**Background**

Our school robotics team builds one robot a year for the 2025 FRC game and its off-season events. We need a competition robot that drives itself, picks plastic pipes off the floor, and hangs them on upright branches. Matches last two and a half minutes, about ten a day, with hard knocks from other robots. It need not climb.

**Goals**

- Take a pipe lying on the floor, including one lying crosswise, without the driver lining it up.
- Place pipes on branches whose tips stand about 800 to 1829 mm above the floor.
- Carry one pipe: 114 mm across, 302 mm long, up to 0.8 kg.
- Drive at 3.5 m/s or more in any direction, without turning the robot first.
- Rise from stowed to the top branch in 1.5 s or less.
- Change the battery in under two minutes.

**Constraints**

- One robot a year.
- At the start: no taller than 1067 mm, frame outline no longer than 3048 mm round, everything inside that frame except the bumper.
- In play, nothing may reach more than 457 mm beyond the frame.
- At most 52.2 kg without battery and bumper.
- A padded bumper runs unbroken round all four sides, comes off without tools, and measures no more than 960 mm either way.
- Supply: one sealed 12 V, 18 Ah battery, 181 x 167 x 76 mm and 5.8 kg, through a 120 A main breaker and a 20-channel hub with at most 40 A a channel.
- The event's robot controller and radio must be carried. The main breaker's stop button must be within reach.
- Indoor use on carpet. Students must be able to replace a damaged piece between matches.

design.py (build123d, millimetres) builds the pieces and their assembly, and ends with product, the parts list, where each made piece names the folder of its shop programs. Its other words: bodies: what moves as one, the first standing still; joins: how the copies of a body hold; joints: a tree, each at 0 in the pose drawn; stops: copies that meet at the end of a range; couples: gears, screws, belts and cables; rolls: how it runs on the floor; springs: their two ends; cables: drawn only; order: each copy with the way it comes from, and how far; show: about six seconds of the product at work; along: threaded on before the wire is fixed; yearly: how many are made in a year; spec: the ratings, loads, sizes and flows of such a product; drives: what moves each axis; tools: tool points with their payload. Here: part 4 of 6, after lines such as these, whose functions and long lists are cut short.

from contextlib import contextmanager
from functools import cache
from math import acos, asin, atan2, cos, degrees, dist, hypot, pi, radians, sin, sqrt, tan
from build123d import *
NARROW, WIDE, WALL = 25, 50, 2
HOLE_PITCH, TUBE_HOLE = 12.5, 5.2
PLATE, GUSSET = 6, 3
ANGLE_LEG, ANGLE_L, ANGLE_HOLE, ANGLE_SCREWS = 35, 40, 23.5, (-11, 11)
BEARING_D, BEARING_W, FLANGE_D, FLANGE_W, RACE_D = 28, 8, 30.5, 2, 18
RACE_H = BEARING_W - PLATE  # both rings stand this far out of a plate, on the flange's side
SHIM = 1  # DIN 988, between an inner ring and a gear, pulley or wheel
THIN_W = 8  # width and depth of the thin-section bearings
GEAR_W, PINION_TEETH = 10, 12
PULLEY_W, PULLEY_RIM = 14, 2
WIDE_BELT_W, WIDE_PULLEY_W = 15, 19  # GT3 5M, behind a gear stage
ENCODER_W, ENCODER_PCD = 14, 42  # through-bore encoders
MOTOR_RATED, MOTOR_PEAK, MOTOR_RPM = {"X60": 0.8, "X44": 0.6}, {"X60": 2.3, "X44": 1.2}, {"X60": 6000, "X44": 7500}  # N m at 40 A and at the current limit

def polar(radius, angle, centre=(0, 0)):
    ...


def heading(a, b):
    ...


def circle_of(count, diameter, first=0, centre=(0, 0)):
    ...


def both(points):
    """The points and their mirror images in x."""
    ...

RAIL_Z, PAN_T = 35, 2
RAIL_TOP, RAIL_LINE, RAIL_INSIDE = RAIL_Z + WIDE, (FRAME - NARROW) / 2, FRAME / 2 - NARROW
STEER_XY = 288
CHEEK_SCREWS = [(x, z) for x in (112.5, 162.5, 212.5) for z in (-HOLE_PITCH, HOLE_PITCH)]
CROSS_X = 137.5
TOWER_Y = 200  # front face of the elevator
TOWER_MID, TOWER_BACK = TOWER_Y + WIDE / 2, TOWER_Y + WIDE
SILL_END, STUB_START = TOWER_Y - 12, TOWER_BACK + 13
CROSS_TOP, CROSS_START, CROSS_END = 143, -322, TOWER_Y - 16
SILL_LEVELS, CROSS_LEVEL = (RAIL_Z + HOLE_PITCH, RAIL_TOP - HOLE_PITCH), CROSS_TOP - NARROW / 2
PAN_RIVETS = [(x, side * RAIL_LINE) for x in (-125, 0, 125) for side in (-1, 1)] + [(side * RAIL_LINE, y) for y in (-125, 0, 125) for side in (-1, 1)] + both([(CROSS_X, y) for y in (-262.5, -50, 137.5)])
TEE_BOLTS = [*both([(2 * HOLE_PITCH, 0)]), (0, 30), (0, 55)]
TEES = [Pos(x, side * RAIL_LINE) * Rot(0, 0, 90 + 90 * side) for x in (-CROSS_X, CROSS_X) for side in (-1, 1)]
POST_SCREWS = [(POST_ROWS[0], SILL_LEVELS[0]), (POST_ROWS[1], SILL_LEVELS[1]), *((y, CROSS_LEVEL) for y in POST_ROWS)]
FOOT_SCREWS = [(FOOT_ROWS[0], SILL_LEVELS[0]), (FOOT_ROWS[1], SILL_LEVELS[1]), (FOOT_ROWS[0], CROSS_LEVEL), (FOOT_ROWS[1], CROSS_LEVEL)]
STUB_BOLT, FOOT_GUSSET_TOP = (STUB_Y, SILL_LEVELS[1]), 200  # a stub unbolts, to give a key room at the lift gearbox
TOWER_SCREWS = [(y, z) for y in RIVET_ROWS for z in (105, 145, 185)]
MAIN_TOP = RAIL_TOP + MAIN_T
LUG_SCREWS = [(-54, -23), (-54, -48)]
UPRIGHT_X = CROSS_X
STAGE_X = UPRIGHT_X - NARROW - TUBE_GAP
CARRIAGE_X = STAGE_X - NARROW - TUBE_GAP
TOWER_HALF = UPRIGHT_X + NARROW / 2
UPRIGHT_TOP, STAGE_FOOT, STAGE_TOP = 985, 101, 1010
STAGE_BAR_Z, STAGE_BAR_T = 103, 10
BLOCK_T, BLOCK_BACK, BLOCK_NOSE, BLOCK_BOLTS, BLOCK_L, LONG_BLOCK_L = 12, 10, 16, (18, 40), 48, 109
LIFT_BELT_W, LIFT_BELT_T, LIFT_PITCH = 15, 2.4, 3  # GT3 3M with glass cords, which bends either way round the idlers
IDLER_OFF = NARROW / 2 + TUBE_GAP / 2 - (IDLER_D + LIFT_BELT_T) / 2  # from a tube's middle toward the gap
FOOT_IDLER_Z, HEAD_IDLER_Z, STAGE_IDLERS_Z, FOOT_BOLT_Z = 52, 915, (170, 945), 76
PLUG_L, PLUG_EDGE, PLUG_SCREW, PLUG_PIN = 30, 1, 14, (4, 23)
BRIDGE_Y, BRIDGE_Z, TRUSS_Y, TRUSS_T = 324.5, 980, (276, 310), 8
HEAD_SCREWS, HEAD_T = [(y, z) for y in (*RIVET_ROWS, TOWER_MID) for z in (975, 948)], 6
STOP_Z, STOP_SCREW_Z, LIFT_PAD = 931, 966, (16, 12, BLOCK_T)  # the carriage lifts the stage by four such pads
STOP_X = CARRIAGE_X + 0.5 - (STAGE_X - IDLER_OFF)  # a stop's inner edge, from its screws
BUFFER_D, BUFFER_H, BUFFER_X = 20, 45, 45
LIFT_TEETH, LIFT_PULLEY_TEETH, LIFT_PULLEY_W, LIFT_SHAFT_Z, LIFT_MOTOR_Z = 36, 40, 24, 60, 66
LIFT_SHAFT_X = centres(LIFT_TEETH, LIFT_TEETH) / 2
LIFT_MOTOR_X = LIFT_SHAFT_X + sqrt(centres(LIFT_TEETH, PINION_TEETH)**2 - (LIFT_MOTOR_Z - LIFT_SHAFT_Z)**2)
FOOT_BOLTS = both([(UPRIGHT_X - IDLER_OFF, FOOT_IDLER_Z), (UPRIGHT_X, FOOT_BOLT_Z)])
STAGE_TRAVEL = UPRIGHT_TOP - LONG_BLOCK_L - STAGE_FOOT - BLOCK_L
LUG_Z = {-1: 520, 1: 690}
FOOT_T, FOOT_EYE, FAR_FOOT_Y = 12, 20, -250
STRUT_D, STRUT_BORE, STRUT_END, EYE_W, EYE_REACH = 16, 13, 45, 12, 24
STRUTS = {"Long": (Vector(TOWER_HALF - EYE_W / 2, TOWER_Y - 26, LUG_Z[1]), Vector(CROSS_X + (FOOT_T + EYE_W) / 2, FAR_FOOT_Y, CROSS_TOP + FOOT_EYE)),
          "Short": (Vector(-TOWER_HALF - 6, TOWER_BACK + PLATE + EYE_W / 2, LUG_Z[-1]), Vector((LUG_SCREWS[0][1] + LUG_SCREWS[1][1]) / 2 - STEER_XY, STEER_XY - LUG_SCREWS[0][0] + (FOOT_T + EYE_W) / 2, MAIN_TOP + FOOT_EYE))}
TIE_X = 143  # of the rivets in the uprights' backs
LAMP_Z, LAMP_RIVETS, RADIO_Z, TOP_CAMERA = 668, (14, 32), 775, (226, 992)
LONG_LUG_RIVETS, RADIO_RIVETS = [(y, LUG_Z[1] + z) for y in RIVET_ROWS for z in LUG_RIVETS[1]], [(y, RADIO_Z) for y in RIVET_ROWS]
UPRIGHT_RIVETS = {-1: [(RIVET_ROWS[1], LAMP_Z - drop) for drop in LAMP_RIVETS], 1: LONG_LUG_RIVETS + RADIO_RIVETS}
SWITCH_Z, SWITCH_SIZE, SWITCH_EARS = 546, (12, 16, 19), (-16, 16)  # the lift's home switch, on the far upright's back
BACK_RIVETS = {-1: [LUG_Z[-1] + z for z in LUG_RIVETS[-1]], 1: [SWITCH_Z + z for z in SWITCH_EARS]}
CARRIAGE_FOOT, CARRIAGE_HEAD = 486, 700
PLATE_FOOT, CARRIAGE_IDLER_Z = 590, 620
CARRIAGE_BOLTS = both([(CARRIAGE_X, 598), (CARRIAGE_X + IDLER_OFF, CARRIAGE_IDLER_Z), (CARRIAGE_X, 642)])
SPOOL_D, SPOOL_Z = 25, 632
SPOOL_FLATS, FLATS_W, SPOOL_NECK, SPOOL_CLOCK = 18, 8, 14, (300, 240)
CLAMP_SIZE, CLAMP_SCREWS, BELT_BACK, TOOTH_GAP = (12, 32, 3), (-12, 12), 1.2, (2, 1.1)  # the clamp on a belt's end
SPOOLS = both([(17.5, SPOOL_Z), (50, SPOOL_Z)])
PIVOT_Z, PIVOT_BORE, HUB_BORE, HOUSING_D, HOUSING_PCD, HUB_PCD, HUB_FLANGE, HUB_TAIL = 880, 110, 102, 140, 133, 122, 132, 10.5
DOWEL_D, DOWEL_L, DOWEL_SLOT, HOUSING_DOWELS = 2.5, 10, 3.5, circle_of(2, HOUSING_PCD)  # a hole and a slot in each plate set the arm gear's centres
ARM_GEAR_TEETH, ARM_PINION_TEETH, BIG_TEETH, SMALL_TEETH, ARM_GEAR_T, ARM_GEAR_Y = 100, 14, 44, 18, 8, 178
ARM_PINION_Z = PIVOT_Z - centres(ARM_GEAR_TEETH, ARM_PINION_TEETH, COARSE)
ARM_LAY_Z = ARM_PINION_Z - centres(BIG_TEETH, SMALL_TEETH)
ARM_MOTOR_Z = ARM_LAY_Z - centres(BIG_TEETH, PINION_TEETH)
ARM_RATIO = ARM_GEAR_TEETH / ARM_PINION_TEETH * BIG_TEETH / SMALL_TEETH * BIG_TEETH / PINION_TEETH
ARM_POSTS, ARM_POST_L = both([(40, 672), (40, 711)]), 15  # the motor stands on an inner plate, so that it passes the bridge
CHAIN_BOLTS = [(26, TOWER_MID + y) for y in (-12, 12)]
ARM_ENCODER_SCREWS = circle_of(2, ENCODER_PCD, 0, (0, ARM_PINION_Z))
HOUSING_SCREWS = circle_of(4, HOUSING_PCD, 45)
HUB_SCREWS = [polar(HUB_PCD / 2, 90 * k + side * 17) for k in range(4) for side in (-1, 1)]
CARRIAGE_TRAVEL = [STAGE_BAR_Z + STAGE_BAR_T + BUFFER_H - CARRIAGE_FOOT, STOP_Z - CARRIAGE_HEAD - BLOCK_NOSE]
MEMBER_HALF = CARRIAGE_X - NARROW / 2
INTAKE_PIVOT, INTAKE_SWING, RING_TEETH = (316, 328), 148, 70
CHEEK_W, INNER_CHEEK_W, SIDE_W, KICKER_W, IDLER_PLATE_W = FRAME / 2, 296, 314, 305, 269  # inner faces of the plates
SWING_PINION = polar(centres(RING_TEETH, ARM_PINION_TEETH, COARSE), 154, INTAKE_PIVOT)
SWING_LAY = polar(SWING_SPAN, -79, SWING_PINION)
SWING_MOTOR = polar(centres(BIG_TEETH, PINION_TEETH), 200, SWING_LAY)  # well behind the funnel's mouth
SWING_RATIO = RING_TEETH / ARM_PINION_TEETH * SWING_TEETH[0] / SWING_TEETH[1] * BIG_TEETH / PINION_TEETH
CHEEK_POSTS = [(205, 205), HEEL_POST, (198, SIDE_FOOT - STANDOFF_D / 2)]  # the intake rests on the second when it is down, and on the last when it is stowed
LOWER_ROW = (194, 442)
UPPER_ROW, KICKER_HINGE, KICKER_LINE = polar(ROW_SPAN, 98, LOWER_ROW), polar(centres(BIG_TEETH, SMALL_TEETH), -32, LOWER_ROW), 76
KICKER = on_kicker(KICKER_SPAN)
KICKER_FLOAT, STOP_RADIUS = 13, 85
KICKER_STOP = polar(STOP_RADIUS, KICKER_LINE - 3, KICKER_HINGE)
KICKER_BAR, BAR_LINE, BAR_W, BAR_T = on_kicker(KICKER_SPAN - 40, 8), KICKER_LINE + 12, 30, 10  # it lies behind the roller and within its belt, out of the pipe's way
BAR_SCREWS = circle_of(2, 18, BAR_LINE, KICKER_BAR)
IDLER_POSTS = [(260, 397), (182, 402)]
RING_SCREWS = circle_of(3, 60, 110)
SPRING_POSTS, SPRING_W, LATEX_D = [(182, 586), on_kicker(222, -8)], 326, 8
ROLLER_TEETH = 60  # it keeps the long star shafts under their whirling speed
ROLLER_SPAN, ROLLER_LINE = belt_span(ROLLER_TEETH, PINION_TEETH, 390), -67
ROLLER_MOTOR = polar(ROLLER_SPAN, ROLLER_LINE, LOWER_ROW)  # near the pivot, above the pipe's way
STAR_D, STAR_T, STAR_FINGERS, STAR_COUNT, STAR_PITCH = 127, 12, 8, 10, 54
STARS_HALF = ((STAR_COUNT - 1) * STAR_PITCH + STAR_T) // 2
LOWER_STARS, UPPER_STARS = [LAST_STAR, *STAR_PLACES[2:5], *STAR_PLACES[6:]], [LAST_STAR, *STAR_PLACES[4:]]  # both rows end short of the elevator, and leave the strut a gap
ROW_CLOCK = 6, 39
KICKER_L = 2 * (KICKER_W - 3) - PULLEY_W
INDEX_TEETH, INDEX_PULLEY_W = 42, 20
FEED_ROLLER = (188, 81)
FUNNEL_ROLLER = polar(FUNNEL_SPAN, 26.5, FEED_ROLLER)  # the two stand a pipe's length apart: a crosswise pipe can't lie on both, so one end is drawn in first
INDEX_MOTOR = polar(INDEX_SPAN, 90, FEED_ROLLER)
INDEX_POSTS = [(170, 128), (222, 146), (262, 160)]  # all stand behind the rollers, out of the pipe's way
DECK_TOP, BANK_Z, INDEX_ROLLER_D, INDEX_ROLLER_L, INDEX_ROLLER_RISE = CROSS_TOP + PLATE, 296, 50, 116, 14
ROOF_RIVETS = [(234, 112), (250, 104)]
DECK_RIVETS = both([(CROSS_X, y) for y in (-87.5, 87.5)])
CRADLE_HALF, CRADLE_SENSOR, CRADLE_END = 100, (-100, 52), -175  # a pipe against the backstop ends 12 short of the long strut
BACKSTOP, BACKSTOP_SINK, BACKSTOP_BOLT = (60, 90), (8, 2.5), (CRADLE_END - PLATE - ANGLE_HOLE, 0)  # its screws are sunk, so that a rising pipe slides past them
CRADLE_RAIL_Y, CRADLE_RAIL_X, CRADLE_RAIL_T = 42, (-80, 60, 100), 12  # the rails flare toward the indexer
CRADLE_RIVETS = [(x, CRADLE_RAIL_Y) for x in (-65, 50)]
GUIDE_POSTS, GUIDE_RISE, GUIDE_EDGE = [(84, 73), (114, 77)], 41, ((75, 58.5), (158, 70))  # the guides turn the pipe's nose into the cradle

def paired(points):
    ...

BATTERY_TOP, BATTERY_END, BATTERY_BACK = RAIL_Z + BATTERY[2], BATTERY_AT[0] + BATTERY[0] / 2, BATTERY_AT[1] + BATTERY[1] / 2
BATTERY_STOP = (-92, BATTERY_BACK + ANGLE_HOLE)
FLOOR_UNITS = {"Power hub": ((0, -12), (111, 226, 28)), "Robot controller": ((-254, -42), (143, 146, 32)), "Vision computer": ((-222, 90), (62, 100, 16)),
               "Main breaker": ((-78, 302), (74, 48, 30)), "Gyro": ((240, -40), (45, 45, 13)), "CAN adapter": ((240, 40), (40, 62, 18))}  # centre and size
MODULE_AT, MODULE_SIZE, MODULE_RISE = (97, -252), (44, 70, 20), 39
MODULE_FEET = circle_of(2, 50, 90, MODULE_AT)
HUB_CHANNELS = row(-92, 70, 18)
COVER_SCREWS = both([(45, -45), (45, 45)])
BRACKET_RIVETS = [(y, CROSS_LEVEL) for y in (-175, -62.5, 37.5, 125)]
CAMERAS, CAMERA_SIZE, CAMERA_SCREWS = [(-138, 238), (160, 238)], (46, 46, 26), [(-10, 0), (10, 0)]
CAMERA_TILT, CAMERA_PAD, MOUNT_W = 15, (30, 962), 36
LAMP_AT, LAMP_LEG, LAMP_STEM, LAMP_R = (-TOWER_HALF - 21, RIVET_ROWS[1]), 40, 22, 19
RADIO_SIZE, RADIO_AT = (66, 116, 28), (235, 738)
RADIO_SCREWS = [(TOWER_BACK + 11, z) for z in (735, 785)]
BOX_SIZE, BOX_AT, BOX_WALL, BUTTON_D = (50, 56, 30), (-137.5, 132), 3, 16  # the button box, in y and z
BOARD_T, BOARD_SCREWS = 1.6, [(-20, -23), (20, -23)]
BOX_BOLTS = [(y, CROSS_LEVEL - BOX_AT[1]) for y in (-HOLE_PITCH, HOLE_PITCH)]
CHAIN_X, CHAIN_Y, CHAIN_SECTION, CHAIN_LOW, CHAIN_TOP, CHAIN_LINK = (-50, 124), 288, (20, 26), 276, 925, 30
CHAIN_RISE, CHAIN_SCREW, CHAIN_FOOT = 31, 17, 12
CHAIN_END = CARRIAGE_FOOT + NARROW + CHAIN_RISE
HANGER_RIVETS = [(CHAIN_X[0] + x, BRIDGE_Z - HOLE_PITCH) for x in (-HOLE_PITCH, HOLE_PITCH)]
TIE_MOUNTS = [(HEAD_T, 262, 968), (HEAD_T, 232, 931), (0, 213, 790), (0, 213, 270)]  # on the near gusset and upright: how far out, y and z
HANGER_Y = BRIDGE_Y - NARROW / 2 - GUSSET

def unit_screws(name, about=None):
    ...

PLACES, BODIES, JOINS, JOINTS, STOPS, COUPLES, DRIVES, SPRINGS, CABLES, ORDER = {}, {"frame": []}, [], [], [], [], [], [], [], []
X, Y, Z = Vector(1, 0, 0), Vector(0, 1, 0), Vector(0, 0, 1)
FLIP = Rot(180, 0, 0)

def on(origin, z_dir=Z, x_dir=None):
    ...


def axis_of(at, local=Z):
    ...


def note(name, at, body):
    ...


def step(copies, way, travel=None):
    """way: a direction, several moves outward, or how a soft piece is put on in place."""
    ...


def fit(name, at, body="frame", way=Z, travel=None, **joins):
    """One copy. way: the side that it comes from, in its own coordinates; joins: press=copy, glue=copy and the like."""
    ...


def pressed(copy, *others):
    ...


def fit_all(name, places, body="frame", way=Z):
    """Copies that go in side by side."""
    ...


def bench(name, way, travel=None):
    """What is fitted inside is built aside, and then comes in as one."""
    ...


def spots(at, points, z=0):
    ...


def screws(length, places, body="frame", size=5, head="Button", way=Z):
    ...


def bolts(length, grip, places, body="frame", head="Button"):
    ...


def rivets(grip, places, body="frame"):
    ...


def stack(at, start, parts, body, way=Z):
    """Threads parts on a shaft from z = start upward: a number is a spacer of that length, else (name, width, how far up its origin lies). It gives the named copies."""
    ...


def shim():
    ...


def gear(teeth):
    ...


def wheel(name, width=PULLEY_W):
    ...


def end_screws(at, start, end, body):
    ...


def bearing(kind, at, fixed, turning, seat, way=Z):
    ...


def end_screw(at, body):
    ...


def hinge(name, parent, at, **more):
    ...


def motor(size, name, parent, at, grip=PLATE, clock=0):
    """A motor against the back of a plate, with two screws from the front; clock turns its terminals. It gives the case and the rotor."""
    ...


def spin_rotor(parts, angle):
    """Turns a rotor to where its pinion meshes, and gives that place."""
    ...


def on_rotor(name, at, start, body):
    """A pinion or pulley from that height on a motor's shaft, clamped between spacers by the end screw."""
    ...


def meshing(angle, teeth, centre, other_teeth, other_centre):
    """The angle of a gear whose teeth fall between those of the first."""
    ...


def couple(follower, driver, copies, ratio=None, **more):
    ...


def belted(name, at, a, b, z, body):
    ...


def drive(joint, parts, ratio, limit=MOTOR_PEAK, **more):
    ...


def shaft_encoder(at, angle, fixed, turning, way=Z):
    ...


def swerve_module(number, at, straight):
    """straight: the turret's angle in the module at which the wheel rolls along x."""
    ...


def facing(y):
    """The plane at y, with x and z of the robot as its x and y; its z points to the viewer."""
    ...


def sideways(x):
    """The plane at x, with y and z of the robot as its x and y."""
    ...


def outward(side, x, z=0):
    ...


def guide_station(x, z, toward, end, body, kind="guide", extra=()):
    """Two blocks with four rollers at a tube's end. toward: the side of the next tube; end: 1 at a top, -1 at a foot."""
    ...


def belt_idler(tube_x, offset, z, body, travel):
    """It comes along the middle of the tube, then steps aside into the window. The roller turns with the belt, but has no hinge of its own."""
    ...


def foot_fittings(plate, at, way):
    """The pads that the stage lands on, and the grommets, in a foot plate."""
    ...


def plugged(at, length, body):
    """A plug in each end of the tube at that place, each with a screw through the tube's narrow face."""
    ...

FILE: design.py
def carriage():
    body, front, back = "carriage", facing(TOWER_Y), facing(TOWER_BACK)
    member_at = on((-MEMBER_HALF, TOWER_MID, CARRIAGE_FOOT + NARROW / 2), X, -Z) * Rot(0, 0, 180)
    member = fit("Carriage member", member_at, body)
    plugged(member_at, 2 * MEMBER_HALF, body)
    for side in (-1, 1):
        fit("Carriage tube", outward(side, CARRIAGE_X), body, X)
        screws(12, [on((side * (MEMBER_HALF + WALL), TOWER_MID + y, CARRIAGE_FOOT + NARROW / 2), side * X) for y in (-PLUG_SCREW, PLUG_SCREW)], body)
        belt_idler(side * CARRIAGE_X, side * IDLER_OFF, CARRIAGE_IDLER_Z, body, 150)
    pivot_at = back * Pos(0, PIVOT_Z)
    hinge("arm", body, on((0, TOWER_Y, PIVOT_Z), Y), range=[-12, 215], after={"carriage": CARRIAGE_TRAVEL[1], "stage": 600})
    pinion_body, lay_body = hinge("arm pinion shaft", body, back * Pos(0, ARM_PINION_Z)), hinge("arm layshaft", body, back * Pos(0, ARM_LAY_Z))
    pinion_angle = meshing(0, ARM_GEAR_TEETH, (0, PIVOT_Z), ARM_PINION_TEETH, (0, ARM_PINION_Z))
    lay_angle = meshing(pinion_angle, BIG_TEETH, (0, ARM_PINION_Z), SMALL_TEETH, (0, ARM_LAY_Z))
    pinion_at, lay_at = back * Pos(0, ARM_PINION_Z) * Rot(0, 0, pinion_angle), back * Pos(0, ARM_LAY_Z) * Rot(0, 0, lay_angle)
    inner = ARM_POST_L + PLATE
    span = WIDE - inner - 2 * RACE_H
    with bench("arm gearbox", Y):
        plate = fit("Carriage back plate", back * Pos(0, 0, -PLATE), body)
        bearing("Hex", pinion_at * Pos(0, 0, -PLATE) * FLIP, body, pinion_body, plate)
        shaft_encoder(back * Pos(0, ARM_PINION_Z), pinion_angle, body, pinion_body)
        screws(12, [at * FLIP for at in spots(back, ARM_ENCODER_SCREWS, -PLATE)], body, 4)
        with bench("arm motor", -Y):
            plate = fit("Arm motor plate", back * Pos(0, 0, ARM_POST_L), body)
            race = bearing("Round", lay_at * Pos(0, 0, inner), body, lay_body, plate)[1]
            parts = motor("X60", "arm motor", body, back * Pos(0, ARM_MOTOR_Z, ARM_POST_L) * Rot(0, 0, 180))
            rotor_at = spin_rotor(parts, meshing(lay_angle, BIG_TEETH, (0, ARM_LAY_Z), PINION_TEETH, (0, ARM_MOTOR_Z)) - 180)
            first = on_rotor("Motor pinion", rotor_at, PLATE + RACE_H + SHIM, "arm motor")
            fit_all(f"Tapped spacer {ARM_POST_L} mm", spots(back, ARM_POSTS), body, -Z)
            screws(12, spots(back, ARM_POSTS, inner), body)
        screws(12, [at * FLIP for at in spots(back, ARM_POSTS, -PLATE)], body)
        layshaft = fit(f"Journal shaft {span} mm", lay_at * Pos(0, 0, inner + RACE_H), lay_body, press=race)
        second, third = stack(lay_at, inner + RACE_H, [shim(), gear(BIG_TEETH), span - 2 * (GEAR_W + SHIM), gear(SMALL_TEETH), shim()], lay_body)
        nose = TOWER_BACK - ARM_GEAR_Y + 1
        fit(f"Hex shaft {nose + PLATE + RACE_H} mm", pinion_at * Pos(0, 0, -PLATE - RACE_H), pinion_body)
        fourth, = stack(pinion_at, ENCODER_W, [WIDE - RACE_H - SHIM - ENCODER_W - GEAR_W, gear(BIG_TEETH), shim()], pinion_body)
        with bench("pivot", -Y):
            housing = fit("Pivot housing", pivot_at, body)
            pivot_races = [bearing("Pivot", pivot_at * Pos(0, 0, z), body, "arm", housing, way)[1] for z, way in ((0, -Z), (WIDE - THIN_W, Z))]
            for z, way in ((0, -Z), (WIDE, Z)):
                for at in spots(pivot_at, HOUSING_DOWELS, z - DOWEL_L / 2):
                    fit("Dowel pin", at, body, way, press=housing)
        screws(12, [at * FLIP for at in spots(pivot_at, HOUSING_SCREWS, -PLATE)], body, 4)
        spools = []
        for k, (x, z) in enumerate(SPOOLS):
            spool_at = back * Pos(x, z) * Rot(0, 0, SPOOL_CLOCK[k // 2] if x > 0 else 180 - SPOOL_CLOCK[k // 2])
            with bench(f"spool {k + 1}", -Y):
                spools.append(fit("Belt spool", spool_at, body))
                clamp_at = spool_at * on((SPOOL_FLATS / 2, 0, WIDE / 2), X)
                fit("Belt clamp", clamp_at, body)
                screws(8, spots(clamp_at, [(0, y) for y in CLAMP_SCREWS], CLAMP_SIZE[2]), body, 3)
    with bench("carriage front", -Y):
        plate = fit("Carriage front plate", front, body)
        bearing("Hex", pinion_at * Pos(0, 0, WIDE) * FLIP, body, pinion_body, plate)
        pressed(layshaft, bearing("Round", lay_at * Pos(0, 0, WIDE) * FLIP, body, lay_body, plate)[1])
        for spool, at in zip(spools, spots(front, SPOOLS, PLATE)):  # a spool turns only while its belt is set, and has no hinge
            pressed(spool, bearing("Round", at, body, body, plate)[1])
    screws(65, spots(front, CARRIAGE_BOLTS, PLATE), body, head="Cap")
    screws(12, spots(pivot_at, HOUSING_SCREWS, WIDE + PLATE), body, 4)
    fit_all("Shaft screw, nylon patch", spots(front, SPOOLS, PLATE + RACE_H), body)
    fit_all("Lock bar", [back * Pos(0, SPOOL_Z, -2 * PLATE) * Rot(0, 0, angle) for angle in (0, 180)], body, -Z)
    fit_all("Shaft screw, nylon patch", [at * FLIP for at in spots(back, SPOOLS, -2 * PLATE)], body)
    hub = fit("Pivot hub", on((0, ARM_GEAR_Y + ARM_GEAR_T, PIVOT_Z), Y), "arm", -Z)
    pressed(hub, *pivot_races)
    fit("Circlip", on((0, TOWER_BACK, PIVOT_Z), Y), "arm", snap=hub)
    fifth, = stack(pinion_at, WIDE + PLATE, [nose - WIDE - PLATE - GEAR_W, ("Pinion 14T", GEAR_W, 0)], pinion_body)
    end_screws(pinion_at, -PLATE - RACE_H, nose, pinion_body)
    gear_at = facing(ARM_GEAR_Y + ARM_GEAR_T) * Pos(0, PIVOT_Z)
    sixth = fit("Arm gear", gear_at, "arm")
    screws(12, spots(gear_at, [(x, z) for x, z in HUB_SCREWS if abs(x) > abs(z)], ARM_GEAR_T), "arm", 4)
    couple(pinion_body, "arm", [fifth, sixth], ARM_GEAR_TEETH / ARM_PINION_TEETH)
    couple(lay_body, pinion_body, [third, fourth], -BIG_TEETH / SMALL_TEETH)
    couple("arm motor", lay_body, [first, second], -BIG_TEETH / PINION_TEETH)
    drive("arm", parts, ARM_RATIO)
    for side in (-1, 1):
        guide_station(side * CARRIAGE_X, CARRIAGE_FOOT, side, -1, body)
        blocks = guide_station(side * CARRIAGE_X, CARRIAGE_HEAD, side, 1, body)
    return member, blocks[1]

def stage():
    body = "stage"
    fit("Stage bar", Pos(0, TOWER_MID, STAGE_BAR_Z), body)
    buffers = fit_all("Rubber buffer", spots(Pos(0, TOWER_MID), both([(BUFFER_X, 0)]), STAGE_BAR_Z + STAGE_BAR_T), body)
    for side in (-1, 1):
        fit("Stage tube", outward(side, STAGE_X), body, X)
        belt_idler(side * STAGE_X, side * IDLER_OFF, STAGE_IDLERS_Z[0], body, -150)
        bolts(60, WIDE, [on((side * (STAGE_X + IDLER_OFF), TOWER_Y, STAGE_IDLERS_Z[0]), -Y)], body, "Cap")
        screws(12, [on((side * (STAGE_X - NARROW / 2 + WALL), TOWER_MID + y, STAGE_BAR_Z + STAGE_BAR_T / 2), side * X) for y in (-PLUG_SCREW, PLUG_SCREW)], body)
        blocks = guide_station(side * STAGE_X, STAGE_FOOT, side, -1, body)
    with bench("carriage", Z, 600):
        member, block = carriage()
    for side in (-1, 1):
        belt_idler(side * STAGE_X, -side * IDLER_OFF, STAGE_IDLERS_Z[1], body, 150)
        fit(f"Bolt spacer {WIDE - 2 * WALL} mm", on((side * (STAGE_X - IDLER_OFF), TOWER_Y + WALL, STOP_SCREW_Z), Y), body, [Z * 100])
        for face, name in ((-1, "Tapped"), (1, "Drilled")):
            stop_at = Pos(side * (STAGE_X - IDLER_OFF), TOWER_MID + face * (WIDE + BLOCK_T) / 2) * Rot(0, 0, 90 - 90 * side) * facing(BLOCK_T / 2)
            holder = fit(f"{name} carriage stop", stop_at, body, -face * side * Z)
            stop = fit("Lift pad", stop_at * Pos(STOP_X + LIFT_PAD[0] / 2, STOP_Z + LIFT_PAD[1] / 2, BLOCK_T / 2), body, -face * side * Z, glue=holder)
        screws(70, [on((side * (STAGE_X - IDLER_OFF), TOWER_BACK + BLOCK_T, z), Y) for z in (STAGE_IDLERS_Z[1], STOP_SCREW_Z)], body, head="Cap")
        fit("Tube plug", outward(side, STAGE_X, STAGE_TOP) * Rot(0, 180, 0), body, -Z)
        for face in (-1, 1):
            screws(12, [on((side * (STAGE_X - PLUG_PIN[0]), TOWER_MID + face * WIDE / 2, STAGE_TOP - PLUG_PIN[1]), face * Y)], body)
    fit("Truss plate", Pos(0, 0, STAGE_TOP), body)
    screws(16, spots(Pos(), both([(STAGE_X, TOWER_MID + y) for y in (-PLUG_SCREW, 0, PLUG_SCREW)]), STAGE_TOP + TRUSS_T), body)
    STOPS.extend([{"joint": "carriage", "at": CARRIAGE_TRAVEL[0], "between": [member, buffers[0]]}, {"joint": "carriage", "at": CARRIAGE_TRAVEL[1], "between": [block, stop]}])
    return blocks[0]


def lift_gearbox():
    front, span, shafts, trains = on((0, TOWER_Y, 0), Y, -X), WIDE - 2 * RACE_H, [], []
    plate = fit("Lift motor plate", facing(TOWER_Y))
    pads = foot_fittings(plate, facing(TOWER_Y), 1)
    for side, angle in ((-1, 0), (1, 180 / LIFT_TEETH)):
        shaft_xy, motor_xy = (side * LIFT_SHAFT_X, LIFT_SHAFT_Z), (side * LIFT_MOTOR_X, LIFT_MOTOR_Z)
        shaft_at = front * Pos(*shaft_xy) * Rot(0, 0, angle)
        body = hinge(f"lift shaft {len(shafts) + 1}", "frame", shaft_at)
        race = bearing("Round", shaft_at, "frame", body, plate)[1]
        parts = motor("X60", f"lift motor {len(shafts) + 1}", "frame", front * Pos(*motor_xy, -PLATE) * Rot(0, 0, -90 * side))
        rotor_at = spin_rotor(parts, meshing(angle, LIFT_TEETH, shaft_xy, PINION_TEETH, motor_xy) + 90 * side)
        first = on_rotor("Motor pinion", rotor_at, PLATE + RACE_H + SHIM, f"lift motor {len(shafts) + 1}")
        shaft = fit(f"Journal shaft {span} mm", shaft_at * Pos(0, 0, RACE_H), body, press=race)
        second, = stack(shaft_at, RACE_H, [shim(), gear(LIFT_TEETH)], body)
        couple(f"lift motor {len(shafts) + 1}", body, [first, second], -LIFT_TEETH / PINION_TEETH)
        shafts.append((body, shaft_at, shaft))
        trains.append((parts, second))
    for body, at, _ in shafts:
        stack(at, RACE_H + SHIM + GEAR_W, [wheel("Lift pulley", LIFT_PULLEY_W), span - SHIM - GEAR_W - LIFT_PULLEY_W], body)
    couple("lift shaft 2", "lift shaft 1", [trains[1][1], trains[0][1]], -1)
    return shafts, [parts for parts, _ in trains], pads


def strut(kind, axis):
    top, foot = STRUTS[kind]
    line = (top - foot).normalized()
    across = (axis - line * axis.dot(line)).normalized()
    with bench(f"{kind} strut", line.cross(across) * (1 if line.cross(across).Z > 0 else -1)):
        tube = fit(f"{kind} strut", on(foot + line * (EYE_REACH + STRUT_END), line, across))
        for point, way in ((foot, line), (top, -line)):
            fit("Strut end", on(point + way * EYE_REACH, way, across), way=-Z, glue=tube)
            step([note("Rod end", on(point, way, across), "frame"), note("Rod end ball", on(point, axis), "frame")], -way)


JOINTS.append({"name": "stage", "type": "slide", "on": "frame", "moves": "stage", "at": [0, TOWER_MID, STAGE_FOOT], "axis": [0, 0, 1], "range": [0, STAGE_TRAVEL]})
JOINTS.append({"name": "carriage", "type": "slide", "on": "stage", "moves": "carriage", "at": [0, TOWER_MID, CARRIAGE_FOOT], "axis": [0, 0, 1], "range": CARRIAGE_TRAVEL, "after": {"intake": 120, "arm": 180}})
with bench("elevator", Z, 300):
    lift_shafts, lift_motors, foot_pads = lift_gearbox()
    for side, name in ((-1, "Near upright"), (1, "Far upright")):
        fit(name, Pos(side * UPRIGHT_X, TOWER_MID), way=Y)
        belt_idler(side * UPRIGHT_X, -side * IDLER_OFF, FOOT_IDLER_Z, "frame", -100)
    with bench("lift back", Y):
        lift_back = fit("Lift back plate", facing(TOWER_BACK + PLATE))
        foot_fittings(lift_back, facing(TOWER_BACK + PLATE), -1)
        for body, at, shaft in lift_shafts:
            pressed(shaft, bearing("Round", at * Pos(0, 0, WIDE) * FLIP, "frame", body, lift_back)[1])
    screws(65, [at * FLIP for at in spots(facing(TOWER_BACK + PLATE), FOOT_BOLTS)], head="Cap")
    with bench("stage", Z, 1000):
        stage_block = stage()
    for side in (-1, 1):
        belt_idler(side * UPRIGHT_X, -side * IDLER_OFF, HEAD_IDLER_Z, "frame", 150)
        fit_all("Flush rivet nut M5", [on((side * TOWER_HALF, y, z), side * X) for y, z in HEAD_SCREWS])
        head_blocks = guide_station(side * UPRIGHT_X, UPRIGHT_TOP, -side, 1, "frame", "head", [(IDLER_OFF, UPRIGHT_TOP - HEAD_IDLER_Z)])
        fit("Head gusset", sideways(TOWER_HALF if side > 0 else -TOWER_HALF - HEAD_T), way=side * Z)
        screws(14, [on((side * (TOWER_HALF + HEAD_T), y, z), side * X) for y, z in HEAD_SCREWS])
    with bench("bridge", Y):
        fit("Bridge", on((-TOWER_HALF, BRIDGE_Y, BRIDGE_Z), X))
        plugged(on((-TOWER_HALF, BRIDGE_Y, BRIDGE_Z), X), 2 * TOWER_HALF, "frame")
    for side in (-1, 1):
        screws(16, [on((side * (TOWER_HALF + HEAD_T), BRIDGE_Y, BRIDGE_Z + z), side * X) for z in (-PLUG_SCREW, 0, PLUG_SCREW)], head="Cap")
    fit("Long strut lug", sideways(TOWER_HALF) * Pos(STRUTS["Long"][0].Y, LUG_Z[1]))
    fit_all("Steel rivet", spots(sideways(TOWER_HALF), LONG_LUG_RIVETS, PLATE))
    fit("Short strut lug", facing(TOWER_BACK + PLATE) * Pos(STRUTS["Short"][0].X, LUG_Z[-1]), way=-Z)
    fit_all("Steel rivet", [on((-TIE_X, TOWER_BACK + PLATE, z), Y) for z in BACK_RIVETS[-1]])
STOPS += [{"joint": "stage", "at": 0, "between": [stage_block, foot_pads[1]]}, {"joint": "stage", "at": STAGE_TRAVEL, "between": [stage_block, head_blocks[0]]}]

# The lift belts are rigged continuously: the two motors raise the carriage, and the stage once the carriage meets its stop.
# The shafts turn by the sum of both travels. Here each travel is a joint with a couple of its own, and each drive names one motor and gives the force of both
LIFT_LEAD = LIFT_PULLEY_TEETH * LIFT_PITCH * PINION_TEETH / LIFT_TEETH  # mm for a turn of the motors
for joint, other, parts in (("carriage", "stage", lift_motors[1]), ("stage", "carriage", lift_motors[0])):
    COUPLES.append({"follows": "lift shaft 1", "drive": joint, "ratio": -360 / (LIFT_PULLEY_TEETH * LIFT_PITCH), "cable": True})
    DRIVES.append({"joint": joint, "by": parts, "with": other, "speed": round(0.5 * MOTOR_RPM["X60"] / 60 * LIFT_LEAD),
                   **{word: round(0.9 * 2 * torque["X60"] * 2000 * pi / LIFT_LEAD) for word, torque in (("rated", MOTOR_RATED), ("peak", MOTOR_PEAK))}})

# ---------------------------------------------------------------- Sills and cross rails
for side in (-1, 1):
    fit("Sill", on((side * CROSS_X, -RAIL_INSIDE, RAIL_Z + WIDE / 2), Y, -X), way=[X * side * 40, Z * 150])
    fit("Sill stub", on((side * CROSS_X, STUB_START, RAIL_Z + WIDE / 2), Y, -X), way=[X * side * 40, Z * 150])
    fit_all("Flush rivet nut M5", [on((side * TOWER_HALF, y, z), side * X) for y, z in POST_SCREWS[:2] + FOOT_SCREWS[:2] + TOWER_SCREWS])
    with bench(f"cross rail {side}", Z):
        fit("Cross rail", on((side * CROSS_X, CROSS_START, CROSS_LEVEL), Y, -X))
        fit_all("Flush rivet nut M5", [on((side * TOWER_HALF, y, z), side * X) for y, z in POST_SCREWS[2:] + FOOT_SCREWS[2:]])
        if side > 0:
            fit("Strut foot", on((CROSS_X - FOOT_T / 2, FAR_FOOT_Y, CROSS_TOP), X), way=Y)
            bolts(40, 8 + NARROW, [Pos(CROSS_X, FAR_FOOT_Y + y, CROSS_TOP + 8) for y in (-HOLE_PITCH, HOLE_PITCH)], head="Cap")
        for name in ("Post gusset", "Foot gusset"):
            fit(name, sideways(TOWER_HALF if side > 0 else -TOWER_HALF - GUSSET), way=side * Z)
    screws(12, [on((side * (TOWER_HALF + GUSSET), y, z), side * X) for y, z in POST_SCREWS + FOOT_SCREWS + TOWER_SCREWS])
    screws(35, [on((side * (TOWER_HALF + GUSSET), *STUB_BOLT), side * X)])
    fit("Lock nut M5", on((side * (TOWER_HALF - NARROW), *STUB_BOLT), -side * X), way=[X * -side * 15, Z * 60, Y * 100])
for tee in TEES:
    fit("Tee gusset", tee * Pos(0, 0, RAIL_TOP), way=[Z * 1, axis_of(tee, Y) * -100])
    screws(65, [at * FLIP for at in spots(tee, TEE_BOLTS, RAIL_Z - PAN_T)], head="Cap")
    fit_all("Lock nut M5", spots(tee, TEE_BOLTS, RAIL_TOP + GUSSET), way=[Z * 15, axis_of(tee, Y) * -100])
rivets(PAN_T + WALL, [on((x, y, RAIL_Z - PAN_T), -Z) for x, y in PAN_RIVETS[12:]])


# ---------------------------------------------------------------- The modules go on
MODULES = [Rot(0, 0, 90 * turn) * Pos(-STEER_XY, -STEER_XY) for turn in range(4)]
for turn, place in enumerate(MODULES):
    swerve_module(turn + 1, place, -90 * turn)


# ---------------------------------------------------------------- Electrics on the floor
UNDER_PAN = Pos(0, 0, RAIL_Z - PAN_T)
for unit, (middle, (_, _, unit_top)) in FLOOR_UNITS.items():
    copies = [note(unit, Pos(*middle, RAIL_Z), "frame")]
    if unit == "Power hub":
        copies += [note("Power hub levers", Pos(x, sum(HUB_CHANNELS) / len(HUB_CHANNELS), RAIL_Z + unit_top), "frame") for x in (-45, 45)]
    step(copies, Z)
    screws(8, [at * FLIP for at in spots(UNDER_PAN, unit_screws(unit))], size=4)
cover_at = Pos(*FLOOR_UNITS["Robot controller"][0], RAIL_Z + FLOOR_UNITS["Robot controller"][1][2])
fit("Controller cover", cover_at)
screws(10, spots(cover_at, COVER_SCREWS, GUSSET), size=4)
fit_all(f"Tapped spacer {MODULE_RISE} mm", spots(Pos(), MODULE_FEET, RAIL_Z))
screws(12, [at * FLIP for at in spots(UNDER_PAN, MODULE_FEET)])
fit("Power module", Pos(*MODULE_AT, RAIL_Z + MODULE_RISE))
screws(30, spots(Pos(), MODULE_FEET, RAIL_Z + MODULE_RISE + MODULE_SIZE[2]))
fit("Angle bracket", on((BATTERY_STOP[0], BATTERY_BACK, RAIL_Z), X), way=Y)
bolts(12, PAN_T + GUSSET, [UNDER_PAN * Pos(*BATTERY_STOP) * FLIP])

box_at = on((CROSS_X - NARROW / 2, *BOX_AT), -X, -Y)
button_box = fit("Button box", box_at)
bolts(35, BOX_WALL + NARROW, spots(box_at, BOX_BOLTS, BOX_WALL))
BUTTONS = [box_at * on((x, BOX_SIZE[1] / 2, 16), Y, Z) for x in (-11.8, 11.8)]
for colour, button_at in zip(("Green", "White"), BUTTONS):
    fit(f"{colour} button", button_at)
    fit("Button nut", button_at * Pos(0, 0, -BOX_WALL - 4), way=[Z * -14, X * -50])
fit("Button board", box_at * Pos(0, 0, BOX_SIZE[2] + BOARD_T) * Rot(0, 180, 0), way=-Z, travel=20)
fit_all("Tapping screw", spots(box_at, BOARD_SCREWS, BOX_SIZE[2] + BOARD_T))

bracket_at = sideways(-TOWER_HALF)
CAMERA_PLACES = [on((-TOWER_HALF - 5, y, z), -X, -Y) for y, z in CAMERAS]
with bench("camera bracket", Z):
    fit("Camera bracket", bracket_at * Pos(0, 0, -5))
    for camera_at in CAMERA_PLACES:
        fit("Camera", camera_at)
        screws(12, [at * FLIP for at in spots(camera_at, CAMERA_SCREWS, -5)], size=4)
rivets(5 + WALL, [at * FLIP for at in spots(bracket_at, BRACKET_RIVETS, -5)])

# ---------------------------------------------------------------- Electrics on the elevator
fit("Lamp bracket", on((-TOWER_HALF, LAMP_AT[1], LAMP_Z), -Y, -X), way=X)
rivets(GUSSET + WALL, [on((-TOWER_HALF - GUSSET, y, z), -X) for y, z in UPRIGHT_RIVETS[-1]])
step([note(name, Pos(*LAMP_AT, LAMP_Z), "frame") for name in ("Signal lamp", "Signal lamp lens")], Z, 60)
fit("Lamp nut", Pos(*LAMP_AT, LAMP_Z - GUSSET - 4), way=-Z, travel=60)
fit("Radio plate", sideways(TOWER_HALF))
rivets(PLATE + WALL, spots(sideways(TOWER_HALF), RADIO_RIVETS, PLATE))
fit("Radio", sideways(TOWER_HALF + PLATE) * Pos(*RADIO_AT))
screws(12, [at * FLIP for at in spots(sideways(TOWER_HALF), RADIO_SCREWS)], size=4)
mount_at = facing(TOP_CAMERA[0]) * Pos(TOWER_HALF + HEAD_T, 0)
CAMERA_PLACES.append(mount_at * on((*CAMERA_PAD, 0), polar(1, -CAMERA_TILT), -Z))
with bench("top camera", X):
    fit("Camera mount", mount_at)
    fit("Camera", CAMERA_PLACES[2])
    screws(12, [at * FLIP for at in spots(CAMERA_PLACES[2], CAMERA_SCREWS, -6)], size=4)
screws(20, [mount_at * on((8, TOP_CAMERA[1], z), X) for z, _ in CAMERA_SCREWS], size=4)
fit_all("Lock nut M4", [mount_at * on((-HEAD_T, TOP_CAMERA[1], z), -X) for z, _ in CAMERA_SCREWS], way=[X * -8, Z * 60])
fit("Chain hanger", facing(HANGER_Y + GUSSET), way=-Y)
rivets(GUSSET + WALL, spots(facing(HANGER_Y), HANGER_RIVETS))
for at in spots(Pos(), CHAIN_BOLTS, CHAIN_END - CHAIN_RISE):
    fit(f"Bolt spacer {CHAIN_RISE} mm", at, "carriage", Y if at.position.Y > TOWER_MID else -Y)
chain_plate = fit("Chain plate", Pos(0, 0, CHAIN_END), "carriage", Y)
fit_all("Cap screw M5x70", [at * FLIP for at in spots(Pos(), CHAIN_BOLTS, CARRIAGE_FOOT)], "carriage")
for at in spots(Pos(), CHAIN_BOLTS, CHAIN_END + GUSSET):
    fit("Lock nut M5", at, "carriage", [Z * 15, Y * (100 if at.position.Y > TOWER_MID else -100)])
step([note("Cable chain", facing(CHAIN_Y), "frame"), note("Chain end", Pos(CHAIN_X[1], CHAIN_Y, CHAIN_END), "carriage")], -Z, 60)
screws(12, [Pos(CHAIN_X[1] + x, CHAIN_Y, CHAIN_END + GUSSET) for x in (-CHAIN_SCREW, CHAIN_SCREW)], "carriage", 4)
screws(12, [on((CHAIN_X[0], HANGER_Y + GUSSET, z), Y) for z in (CHAIN_TOP - 30, CHAIN_TOP - 10)], size=4)
fit("Magnet", Pos(TIE_X, CHAIN_Y - 11, CHAIN_END + GUSSET), "carriage", glue=chain_plate)
fit("Home switch", on((TIE_X, TOWER_BACK, SWITCH_Z), Y), way=X)
rivets(GUSSET + WALL, [on((TIE_X, TOWER_BACK + GUSSET, z), Y) for z in BACK_RIVETS[1]])
for out, y, z in TIE_MOUNTS:
    fit("Tie mount", on((-TOWER_HALF - out, y, z), -X), glue="Head gusset-1" if out else "Near upright-1")


# ---------------------------------------------------------------- Indexer and cradle
def indexer_bank(deck, side, name, colour):
    mirrored = lambda point: (point[0], side * point[1])
    top, foot = BANK_Z + PLATE, CROSS_TOP - RACE_H
    shafts = ((name, mirrored(FEED_ROLLER), SHIM + INDEX_PULLEY_W), (f"{name} funnel", mirrored(FUNNEL_ROLLER), 0))
    pulleys = []
    for body, centre, head in shafts:
        hinge(body, "frame", Pos(*centre, DECK_TOP))
        bearing("Hex", Pos(*centre, CROSS_TOP) * FLIP, "frame", body, deck)
        fit(f"Hex shaft {top + RACE_H + head - foot} mm", Pos(*centre, foot), body)
        pulleys.append(stack(Pos(*centre), DECK_TOP, [INDEX_ROLLER_RISE, wheel("Indexer roller", INDEX_ROLLER_L), wheel("Pulley 16T"), 3], body)[1])
    couple(shafts[1][0], name, pulleys, belt=belted("Funnel belt", Pos(), shafts[0][1], shafts[1][1], BANK_Z - 3 - PULLEY_W / 2, "frame"))
    points = [mirrored(point) for point in INDEX_POSTS]
    fit_all(f"Tapped spacer {BANK_Z - DECK_TOP} mm", spots(Pos(), points, DECK_TOP))
    screws(16, [at * FLIP for at in spots(Pos(), points, CROSS_TOP)])
    with bench(f"{name} plate", Z):
        plate = fit("Bank plate", Pos(0, 0, BANK_Z) if side > 0 else Pos(0, 0, top) * FLIP)
        parts = motor("X44", f"{name} motor", "frame", Pos(*mirrored(INDEX_MOTOR), BANK_Z), clock=-90)
    screws(16, spots(Pos(), points, top))
    level = top + RACE_H + SHIM + INDEX_PULLEY_W / 2
    first = on_rotor("Motor pulley", spin_rotor(parts, 0), level - PULLEY_W / 2 - BANK_Z, f"{name} motor")
    for body, centre, head in shafts:
        bearing("Hex", Pos(*centre, top), "frame", body, plate)
        if head:
            second, = stack(Pos(*centre), top + RACE_H, [shim(), wheel(f"{colour} indexer pulley", INDEX_PULLEY_W)], body)
        end_screws(Pos(*centre), foot, top + RACE_H + head, body)
    couple(f"{name} motor", name, [second, first], belt=belted("Indexer belt", Pos(), shafts[0][1], mirrored(INDEX_MOTOR), level, "frame"))
    drive(name, parts, INDEX_TEETH / PINION_TEETH)


with bench("indexer", Z, 40):
    deck = fit("Deck", Pos(0, 0, CROSS_TOP))
    for side in (-1, 1):
        lying = lambda z, thickness: Pos(0, 0, z) if side > 0 else Pos(0, 0, z + thickness) * FLIP
        points = [(x, side * y) for x, y in GUIDE_POSTS]
        fit("Cradle rail", lying(DECK_TOP, CRADLE_RAIL_T), way=side * Z)
        fit_all(f"Tapped spacer {GUIDE_RISE} mm", spots(Pos(), points, DECK_TOP))
        screws(16, [at * FLIP for at in spots(Pos(), points, CROSS_TOP)])
        fit("Pipe guide", lying(DECK_TOP + GUIDE_RISE, PLATE), way=side * Z)
        screws(16, spots(Pos(), points, DECK_TOP + GUIDE_RISE + PLATE))
    rivets(PLATE + CRADLE_RAIL_T, spots(Pos(), paired(CRADLE_RIVETS), DECK_TOP + CRADLE_RAIL_T))
    fit("Angle bracket", on((CRADLE_END - PLATE, 0, DECK_TOP), Y, -X), way=Y)
    bolts(16, GUSSET + PLATE, [Pos(*BACKSTOP_BOLT, DECK_TOP + GUSSET)])
    backstop_at = sideways(CRADLE_END - PLATE) * Pos(0, DECK_TOP)
    fit("Backstop", backstop_at)
    screws(12, spots(backstop_at, [(x, ANGLE_HOLE) for x in ANGLE_SCREWS], PLATE - BACKSTOP_SINK[1]), size=4)
    fit_all("Lock nut M4", [at * FLIP for at in spots(backstop_at, [(x, ANGLE_HOLE) for x in ANGLE_SCREWS], -GUSSET)])
    fit("Pipe sensor", Pos(*CRADLE_SENSOR, DECK_TOP))
    screws(12, [at * FLIP for at in spots(Pos(), circle_of(2, 18, 0, CRADLE_SENSOR), CROSS_TOP)], size=3)
    indexer_bank(deck, -1, "near indexer", "Grey")
    indexer_bank(deck, 1, "far indexer", "White")
    fit("Indexer roof", Pos(0, 0, BANK_Z + PLATE))
    rivets(GUSSET + PLATE, spots(Pos(), paired(ROOF_RIVETS), BANK_Z + PLATE + GUSSET))
rivets(PLATE + WALL, spots(Pos(), DECK_RIVETS, DECK_TOP))


# ---------------------------------------------------------------- Struts
fit("Strut foot", on((STRUTS["Short"][1].X, STRUTS["Short"][1].Y - EYE_W / 2, MAIN_TOP), -Y), way=Y)
screws(16, spots(MODULES[3], LUG_SCREWS, MAIN_TOP + 8), head="Cap")
strut("Long", X)
strut("Short", Y)
for eye, way, length in ((STRUTS["Long"][0], -X, 20), (STRUTS["Long"][1], X, 25), (STRUTS["Short"][0], Y, 20), (STRUTS["Short"][1], Y, 25)):
    screws(length, [on(eye + way * EYE_W / 2, way)], size=6, way=[way * (length + 2), Z * 60] if length > 20 else Z)


# ---------------------------------------------------------------- Intake
ACROSS = facing(0)


def across(centre, angle=0):
    return ACROSS * Pos(*centre) * Rot(0, 0, angle)


def posts(points, start, length, body, way=Z):
    return fit_all(f"Tapped spacer {length:g} mm", spots(ACROSS, points, start), body, way)


def star_row(places):
    """The stars of a row with their spacers, from the far side plate on, and the row's pulley."""
    faces = [-SIDE_W, *(place + STAR_T / 2 for place in places)]
    return [*(part for face, place in zip(faces, places) for part in (place - STAR_T / 2 - face, wheel("Star wheel", STAR_T))), 3, wheel("Pulley 16T")]


def intake():
    """It is built up from the far side toward the viewer."""
    body, outer, large = "intake", SIDE_W + PLATE, wheel("Pulley 24T")
    race, arm_outer, kicker_race = outer + RACE_H, KICKER_W + PLATE, KICKER_W + BEARING_W
    JOINTS.append({"name": body, "type": "hinge", "on": "frame", "moves": body, "at": [INTAKE_PIVOT[0], 0, INTAKE_PIVOT[1]], "axis": [0, 1, 0], "range": [0, INTAKE_SWING]})
    hinge("kicker", body, across(KICKER_HINGE) * FLIP, range=[0, KICKER_FLOAT])
    lower_at, upper_at, kicker_at = across(LOWER_ROW, ROW_CLOCK[0]), across(UPPER_ROW, ROW_CLOCK[1]), across(KICKER)
    idler_at = across(KICKER_HINGE, meshing(ROW_CLOCK[0], BIG_TEETH, LOWER_ROW, SMALL_TEETH, KICKER_HINGE))
    lower, upper, idler, roller = hinge("rollers", body, lower_at, after={"intake": 120}), hinge("upper stars", body, upper_at), hinge("roller idler", body, idler_at), hinge("kicker roller", "kicker", kicker_at)
    far = fit("Far side plate", ACROSS * Pos(0, 0, -outer), body)
    fit("Pivot flange", across(INTAKE_PIVOT) * Pos(0, 0, -outer - GEAR_W), body, -Z)
    screws(16, spots(across(INTAKE_PIVOT), RING_SCREWS, -SIDE_W), body)
    parts = motor("X44", "roller motor", body, across(ROLLER_MOTOR, ROLLER_LINE + 90) * Pos(0, 0, -SIDE_W) * FLIP)
    first = on_rotor("Motor pulley", spin_rotor(parts, 0), race + 4 - SIDE_W, "roller motor")
    fit(f"Hex shaft {2 * (CHEEK_W + PLATE + RACE_H):g} mm", across(INTAKE_PIVOT) * Pos(0, 0, -CHEEK_W - PLATE - RACE_H), body)
    fit("Pivot tube", across(INTAKE_PIVOT) * Pos(0, 0, -SIDE_W), body, travel=700)
    fit("Hex shaft 24 mm", across(KICKER_HINGE) * Pos(0, 0, -outer), body)
    stack(across(KICKER_HINGE), -SIDE_W, [shim()], body)
    posts([KICKER_STOP], -SIDE_W, 10, body)
    screws(12, [across(KICKER_STOP) * Pos(0, 0, -outer) * FLIP], body)
    with bench("kicker", -Y):
        arms = [fit("Kicker arm", ACROSS * Pos(0, 0, -arm_outer), "kicker")]
        bearing("Hex", across(KICKER_HINGE) * Pos(0, 0, -arm_outer) * FLIP, "kicker", body, arms[0])
        bearing("Hex", kicker_at * Pos(0, 0, -arm_outer) * FLIP, "kicker", roller, arms[0])
        fit(f"Hex shaft {2 * kicker_race} mm", kicker_at * Pos(0, 0, -kicker_race), roller)
        stack(kicker_at, -KICKER_W, [3], roller)
        with bench("kicker roller", -Y, 650):
            tube = fit("Kicker tube", kicker_at * Pos(0, 0, 5 - KICKER_W), roller)
            fit("Kicker hub", kicker_at * Pos(0, 0, 3 - KICKER_W), roller, -Z, glue=tube)
            fit("Kicker hub", kicker_at * Pos(0, 0, 3 - KICKER_W + KICKER_L) * FLIP, roller, -Z, glue=tube)
            fit("Grip wrap", kicker_at * Pos(0, 0, 5 - KICKER_W), roller, "wound", glue=tube)
        kicker_pulley, = stack(kicker_at, KICKER_W - 3 - PULLEY_W, [large, 3], roller)
        fit("Kicker bar", across(KICKER_BAR, BAR_LINE) * Pos(0, 0, -KICKER_W), "kicker")
        screws(16, [at * FLIP for at in spots(ACROSS, BAR_SCREWS, -arm_outer)], "kicker")
    stack(across(KICKER_HINGE), -KICKER_W, [9], body)
    end_screws(across(KICKER_HINGE), -outer, 24 - outer, body)
    row_pulleys = []
    for name, at, tail, parts_on in ((lower, lower_at, PULLEY_W + 4, star_row(LOWER_STARS)), (upper, upper_at, 0, star_row(UPPER_STARS))):
        bearing("Hex", at * Pos(0, 0, -outer) * FLIP, body, name, far)
        fit(f"Hex shaft {2 * race + tail} mm", at * Pos(0, 0, -race - tail), name)
        row_pulleys.append(stack(at, -SIDE_W, parts_on, name)[-1])
    second, = stack(lower_at, -race - 4 - PULLEY_W, [wheel("Roller pulley"), 4], lower, -Z)
    stack(upper_at, STARS_HALF + 3 + PULLEY_W, [SIDE_W - STARS_HALF - 3 - PULLEY_W], upper)
    with bench("idler plate", -Y):
        plate = fit("Idler plate", ACROSS * Pos(0, 0, IDLER_PLATE_W), body)
        for name, at in ((lower, lower_at), (idler, idler_at)):
            bearing("Hex", at * Pos(0, 0, IDLER_PLATE_W) * FLIP, body, name, plate)
        posts(IDLER_POSTS, IDLER_PLATE_W + PLATE, SIDE_W - IDLER_PLATE_W - PLATE, body)
        screws(16, [at * FLIP for at in spots(ACROSS, IDLER_POSTS, IDLER_PLATE_W)], body)
        fit(f"Hex shaft {race - IDLER_PLATE_W + RACE_H} mm", idler_at * Pos(0, 0, IDLER_PLATE_W - RACE_H), idler)
        end_screw(idler_at * Pos(0, 0, IDLER_PLATE_W - RACE_H) * FLIP, idler)
    third, = stack(lower_at, IDLER_PLATE_W + PLATE, [3, gear(BIG_TEETH), SIDE_W - IDLER_PLATE_W - PLATE - 3 - GEAR_W], lower)
    fourth, idler_pulley = stack(idler_at, IDLER_PLATE_W + PLATE, [3, gear(SMALL_TEETH), large, 3], idler)
    couple("roller motor", lower, [second, first], belt=belted("Roller motor belt", ACROSS, LOWER_ROW, ROLLER_MOTOR, -race - 4 - PULLEY_W / 2, body))
    couple(upper, lower, row_pulleys, belt=belted("Row belt", ACROSS, LOWER_ROW, UPPER_ROW, STARS_HALF + 3 + PULLEY_W / 2, body))
    couple(idler, lower, [fourth, third], -BIG_TEETH / SMALL_TEETH)
    couple(roller, idler, [idler_pulley, kicker_pulley], belt=belted("Kicker belt", ACROSS, KICKER_HINGE, KICKER, KICKER_W - 3 - PULLEY_W / 2, "kicker"))
    arms.append(fit("Kicker arm", ACROSS * Pos(0, 0, KICKER_W), "kicker"))
    screws(16, spots(ACROSS, BAR_SCREWS, arm_outer), "kicker")
    for name, at in ((idler, idler_at), (roller, kicker_at)):
        bearing("Hex", at * Pos(0, 0, arm_outer), "kicker", name, arms[1])
    end_screws(kicker_at, -kicker_race, kicker_race, roller)
    stack(idler_at, kicker_race, [shim()], idler)
    with bench("near side plate", -Y):
        near = fit("Near side plate", ACROSS * Pos(0, 0, SIDE_W), body)
        ring_gear = fit("Intake gear", across(INTAKE_PIVOT) * Pos(0, 0, outer), body)
        screws(16, [at * FLIP for at in spots(across(INTAKE_PIVOT), RING_SCREWS, SIDE_W)], body)
        posts([KICKER_STOP], SIDE_W - 10, 10, body, -Z)
        screws(12, spots(ACROSS, [KICKER_STOP], outer), body)
    screws(16, spots(ACROSS, IDLER_POSTS, outer), body)
    for name, at in ((lower, lower_at), (upper, upper_at), (idler, idler_at)):
        bearing("Hex", at * Pos(0, 0, outer), body, name, near)
    end_screws(lower_at, -race - 4 - PULLEY_W, race, lower)
    end_screws(upper_at, -race, race, upper)
    end_screw(idler_at * Pos(0, 0, race), idler)
    for side in (-1, 1):
        out = Pos() if side > 0 else FLIP
        for point, holder, face in ((SPRING_POSTS[0], body, outer), (SPRING_POSTS[1], "kicker", arm_outer)):
            fit(f"Tapped spacer {SPRING_W + 4 - face} mm", across(point) * out * Pos(0, 0, face), holder)
            screws(12, [across(point) * out * Pos(0, 0, face - PLATE) * FLIP], holder)
        spring = fit("Latex spring", across(SPRING_POSTS[0], heading(*SPRING_POSTS)) * Pos(0, 0, side * SPRING_W), body, "tied")
        SPRINGS.append({"copy": spring, **{end: [holder, [x, -side * SPRING_W, z]] for end, holder, (x, z) in zip(("from", "to"), (body, "kicker"), SPRING_POSTS)}})
    stack(across(INTAKE_PIVOT), outer + GEAR_W, [CHEEK_W - outer - GEAR_W], body)
    stack(across(INTAKE_PIVOT), ENCODER_W - CHEEK_W, [CHEEK_W - outer - GEAR_W - ENCODER_W], body, -Z)
    shaft_encoder(across(INTAKE_PIVOT, 90) * Pos(0, 0, -CHEEK_W), -90, "frame", body, -Z)
    STOPS.extend({"joint": "kicker", "at": angle, "between": [arms[0], "Tapped spacer 10 mm-1"]} for angle in (0, KICKER_FLOAT))
    drive(lower, parts, ROLLER_TEETH / PINION_TEETH)
    return ring_gear

def swing_gearbox(ring_gear):
    inside, outer = INNER_CHEEK_W + PLATE, CHEEK_W + PLATE
    pinion_at, lay_at = across(SWING_PINION, meshing(0, RING_TEETH, INTAKE_PIVOT, ARM_PINION_TEETH, SWING_PINION)), across(SWING_LAY)
    pinion, lay = hinge("swing pinion shaft", "frame", pinion_at), hinge("swing layshaft", "frame", lay_at)
    span = CHEEK_W - inside - 2 * RACE_H
    with bench("swing gearbox", [X * -8, (X + Z) * -100]):
        plate = fit("Inner cheek", ACROSS * Pos(0, 0, INNER_CHEEK_W))
        _, down, stowed = posts(CHEEK_POSTS, inside, CHEEK_W - inside, "frame")
        screws(16, [at * FLIP for at in spots(ACROSS, CHEEK_POSTS, INNER_CHEEK_W)])
        bearing("Hex", pinion_at * Pos(0, 0, INNER_CHEEK_W) * FLIP, "frame", pinion, plate)
        race = bearing("Round", lay_at * Pos(0, 0, inside), "frame", lay, plate)[1]
        parts = motor("X60", "swing motor", "frame", across(SWING_MOTOR, 110) * Pos(0, 0, INNER_CHEEK_W))
        first = on_rotor("Motor pinion", spin_rotor(parts, meshing(0, BIG_TEETH, SWING_LAY, PINION_TEETH, SWING_MOTOR) - 110), PLATE + RACE_H + SHIM, "swing motor")
        layshaft = fit(f"Journal shaft {span:g} mm", lay_at * Pos(0, 0, inside + RACE_H), lay, press=race)
        second, third = stack(lay_at, inside + RACE_H, [shim(), gear(BIG_TEETH), span - GEAR_W - WIDE_PULLEY_W - 2 * SHIM, wheel("Small swing pulley", WIDE_PULLEY_W), shim()], lay)
        fit(f"Hex shaft {outer - INNER_CHEEK_W + 2 * RACE_H:g} mm", pinion_at * Pos(0, 0, INNER_CHEEK_W - RACE_H), pinion)
        fifth, fourth = stack(pinion_at, inside, [19, ("Pinion 14T", GEAR_W, 0), 2, wheel("Large swing pulley", WIDE_PULLEY_W), 3], pinion)
        band = belted("Swing belt", ACROSS, SWING_PINION, SWING_LAY, CHEEK_W - 3 - WIDE_PULLEY_W / 2, "frame")
    with bench("near cheek", -Y):
        near = fit("Near cheek", ACROSS * Pos(0, 0, CHEEK_W))
        pressed(layshaft, bearing("Round", lay_at * Pos(0, 0, CHEEK_W) * FLIP, "frame", lay, near)[1])
    screws(16, spots(ACROSS, CHEEK_POSTS, outer))
    bearing("Hex", pinion_at * Pos(0, 0, outer), "frame", pinion, near)
    end_screws(pinion_at, INNER_CHEEK_W - RACE_H, outer + RACE_H, pinion)
    couple(pinion, "intake", [fifth, ring_gear], RING_TEETH / ARM_PINION_TEETH)
    couple(lay, pinion, [fourth, third], belt=band)
    couple("swing motor", lay, [first, second], -BIG_TEETH / PINION_TEETH)
    drive("intake", parts, SWING_RATIO)
    STOPS.extend({"joint": "intake", "at": angle, "between": ["Near side plate-1", post]} for angle, post in ((0, stowed), (INTAKE_SWING, down)))
    return near


with bench("intake unit", X, 300):
    near_cheek = swing_gearbox(intake())
    far_cheek = fit("Far cheek", ACROSS * Pos(0, 0, -CHEEK_W - PLATE), way=-Z)
    screws(12, [at * FLIP for at in spots(across(INTAKE_PIVOT, 90), circle_of(2, ENCODER_PCD), -CHEEK_W - PLATE)], size=4)
    bearing("Hex", across(INTAKE_PIVOT) * Pos(0, 0, CHEEK_W + PLATE), "frame", "intake", near_cheek)
    bearing("Hex", across(INTAKE_PIVOT) * Pos(0, 0, -CHEEK_W - PLATE) * FLIP, "frame", "intake", far_cheek)
    end_screws(across(INTAKE_PIVOT), -CHEEK_W - PLATE - RACE_H, CHEEK_W + PLATE + RACE_H, "intake")
for side in (-1, 1):
    screws(14, [on((x, side * (CHEEK_W + PLATE), RAIL_Z + WIDE / 2 + z), side * Y) for x, z in CHEEK_SCREWS])
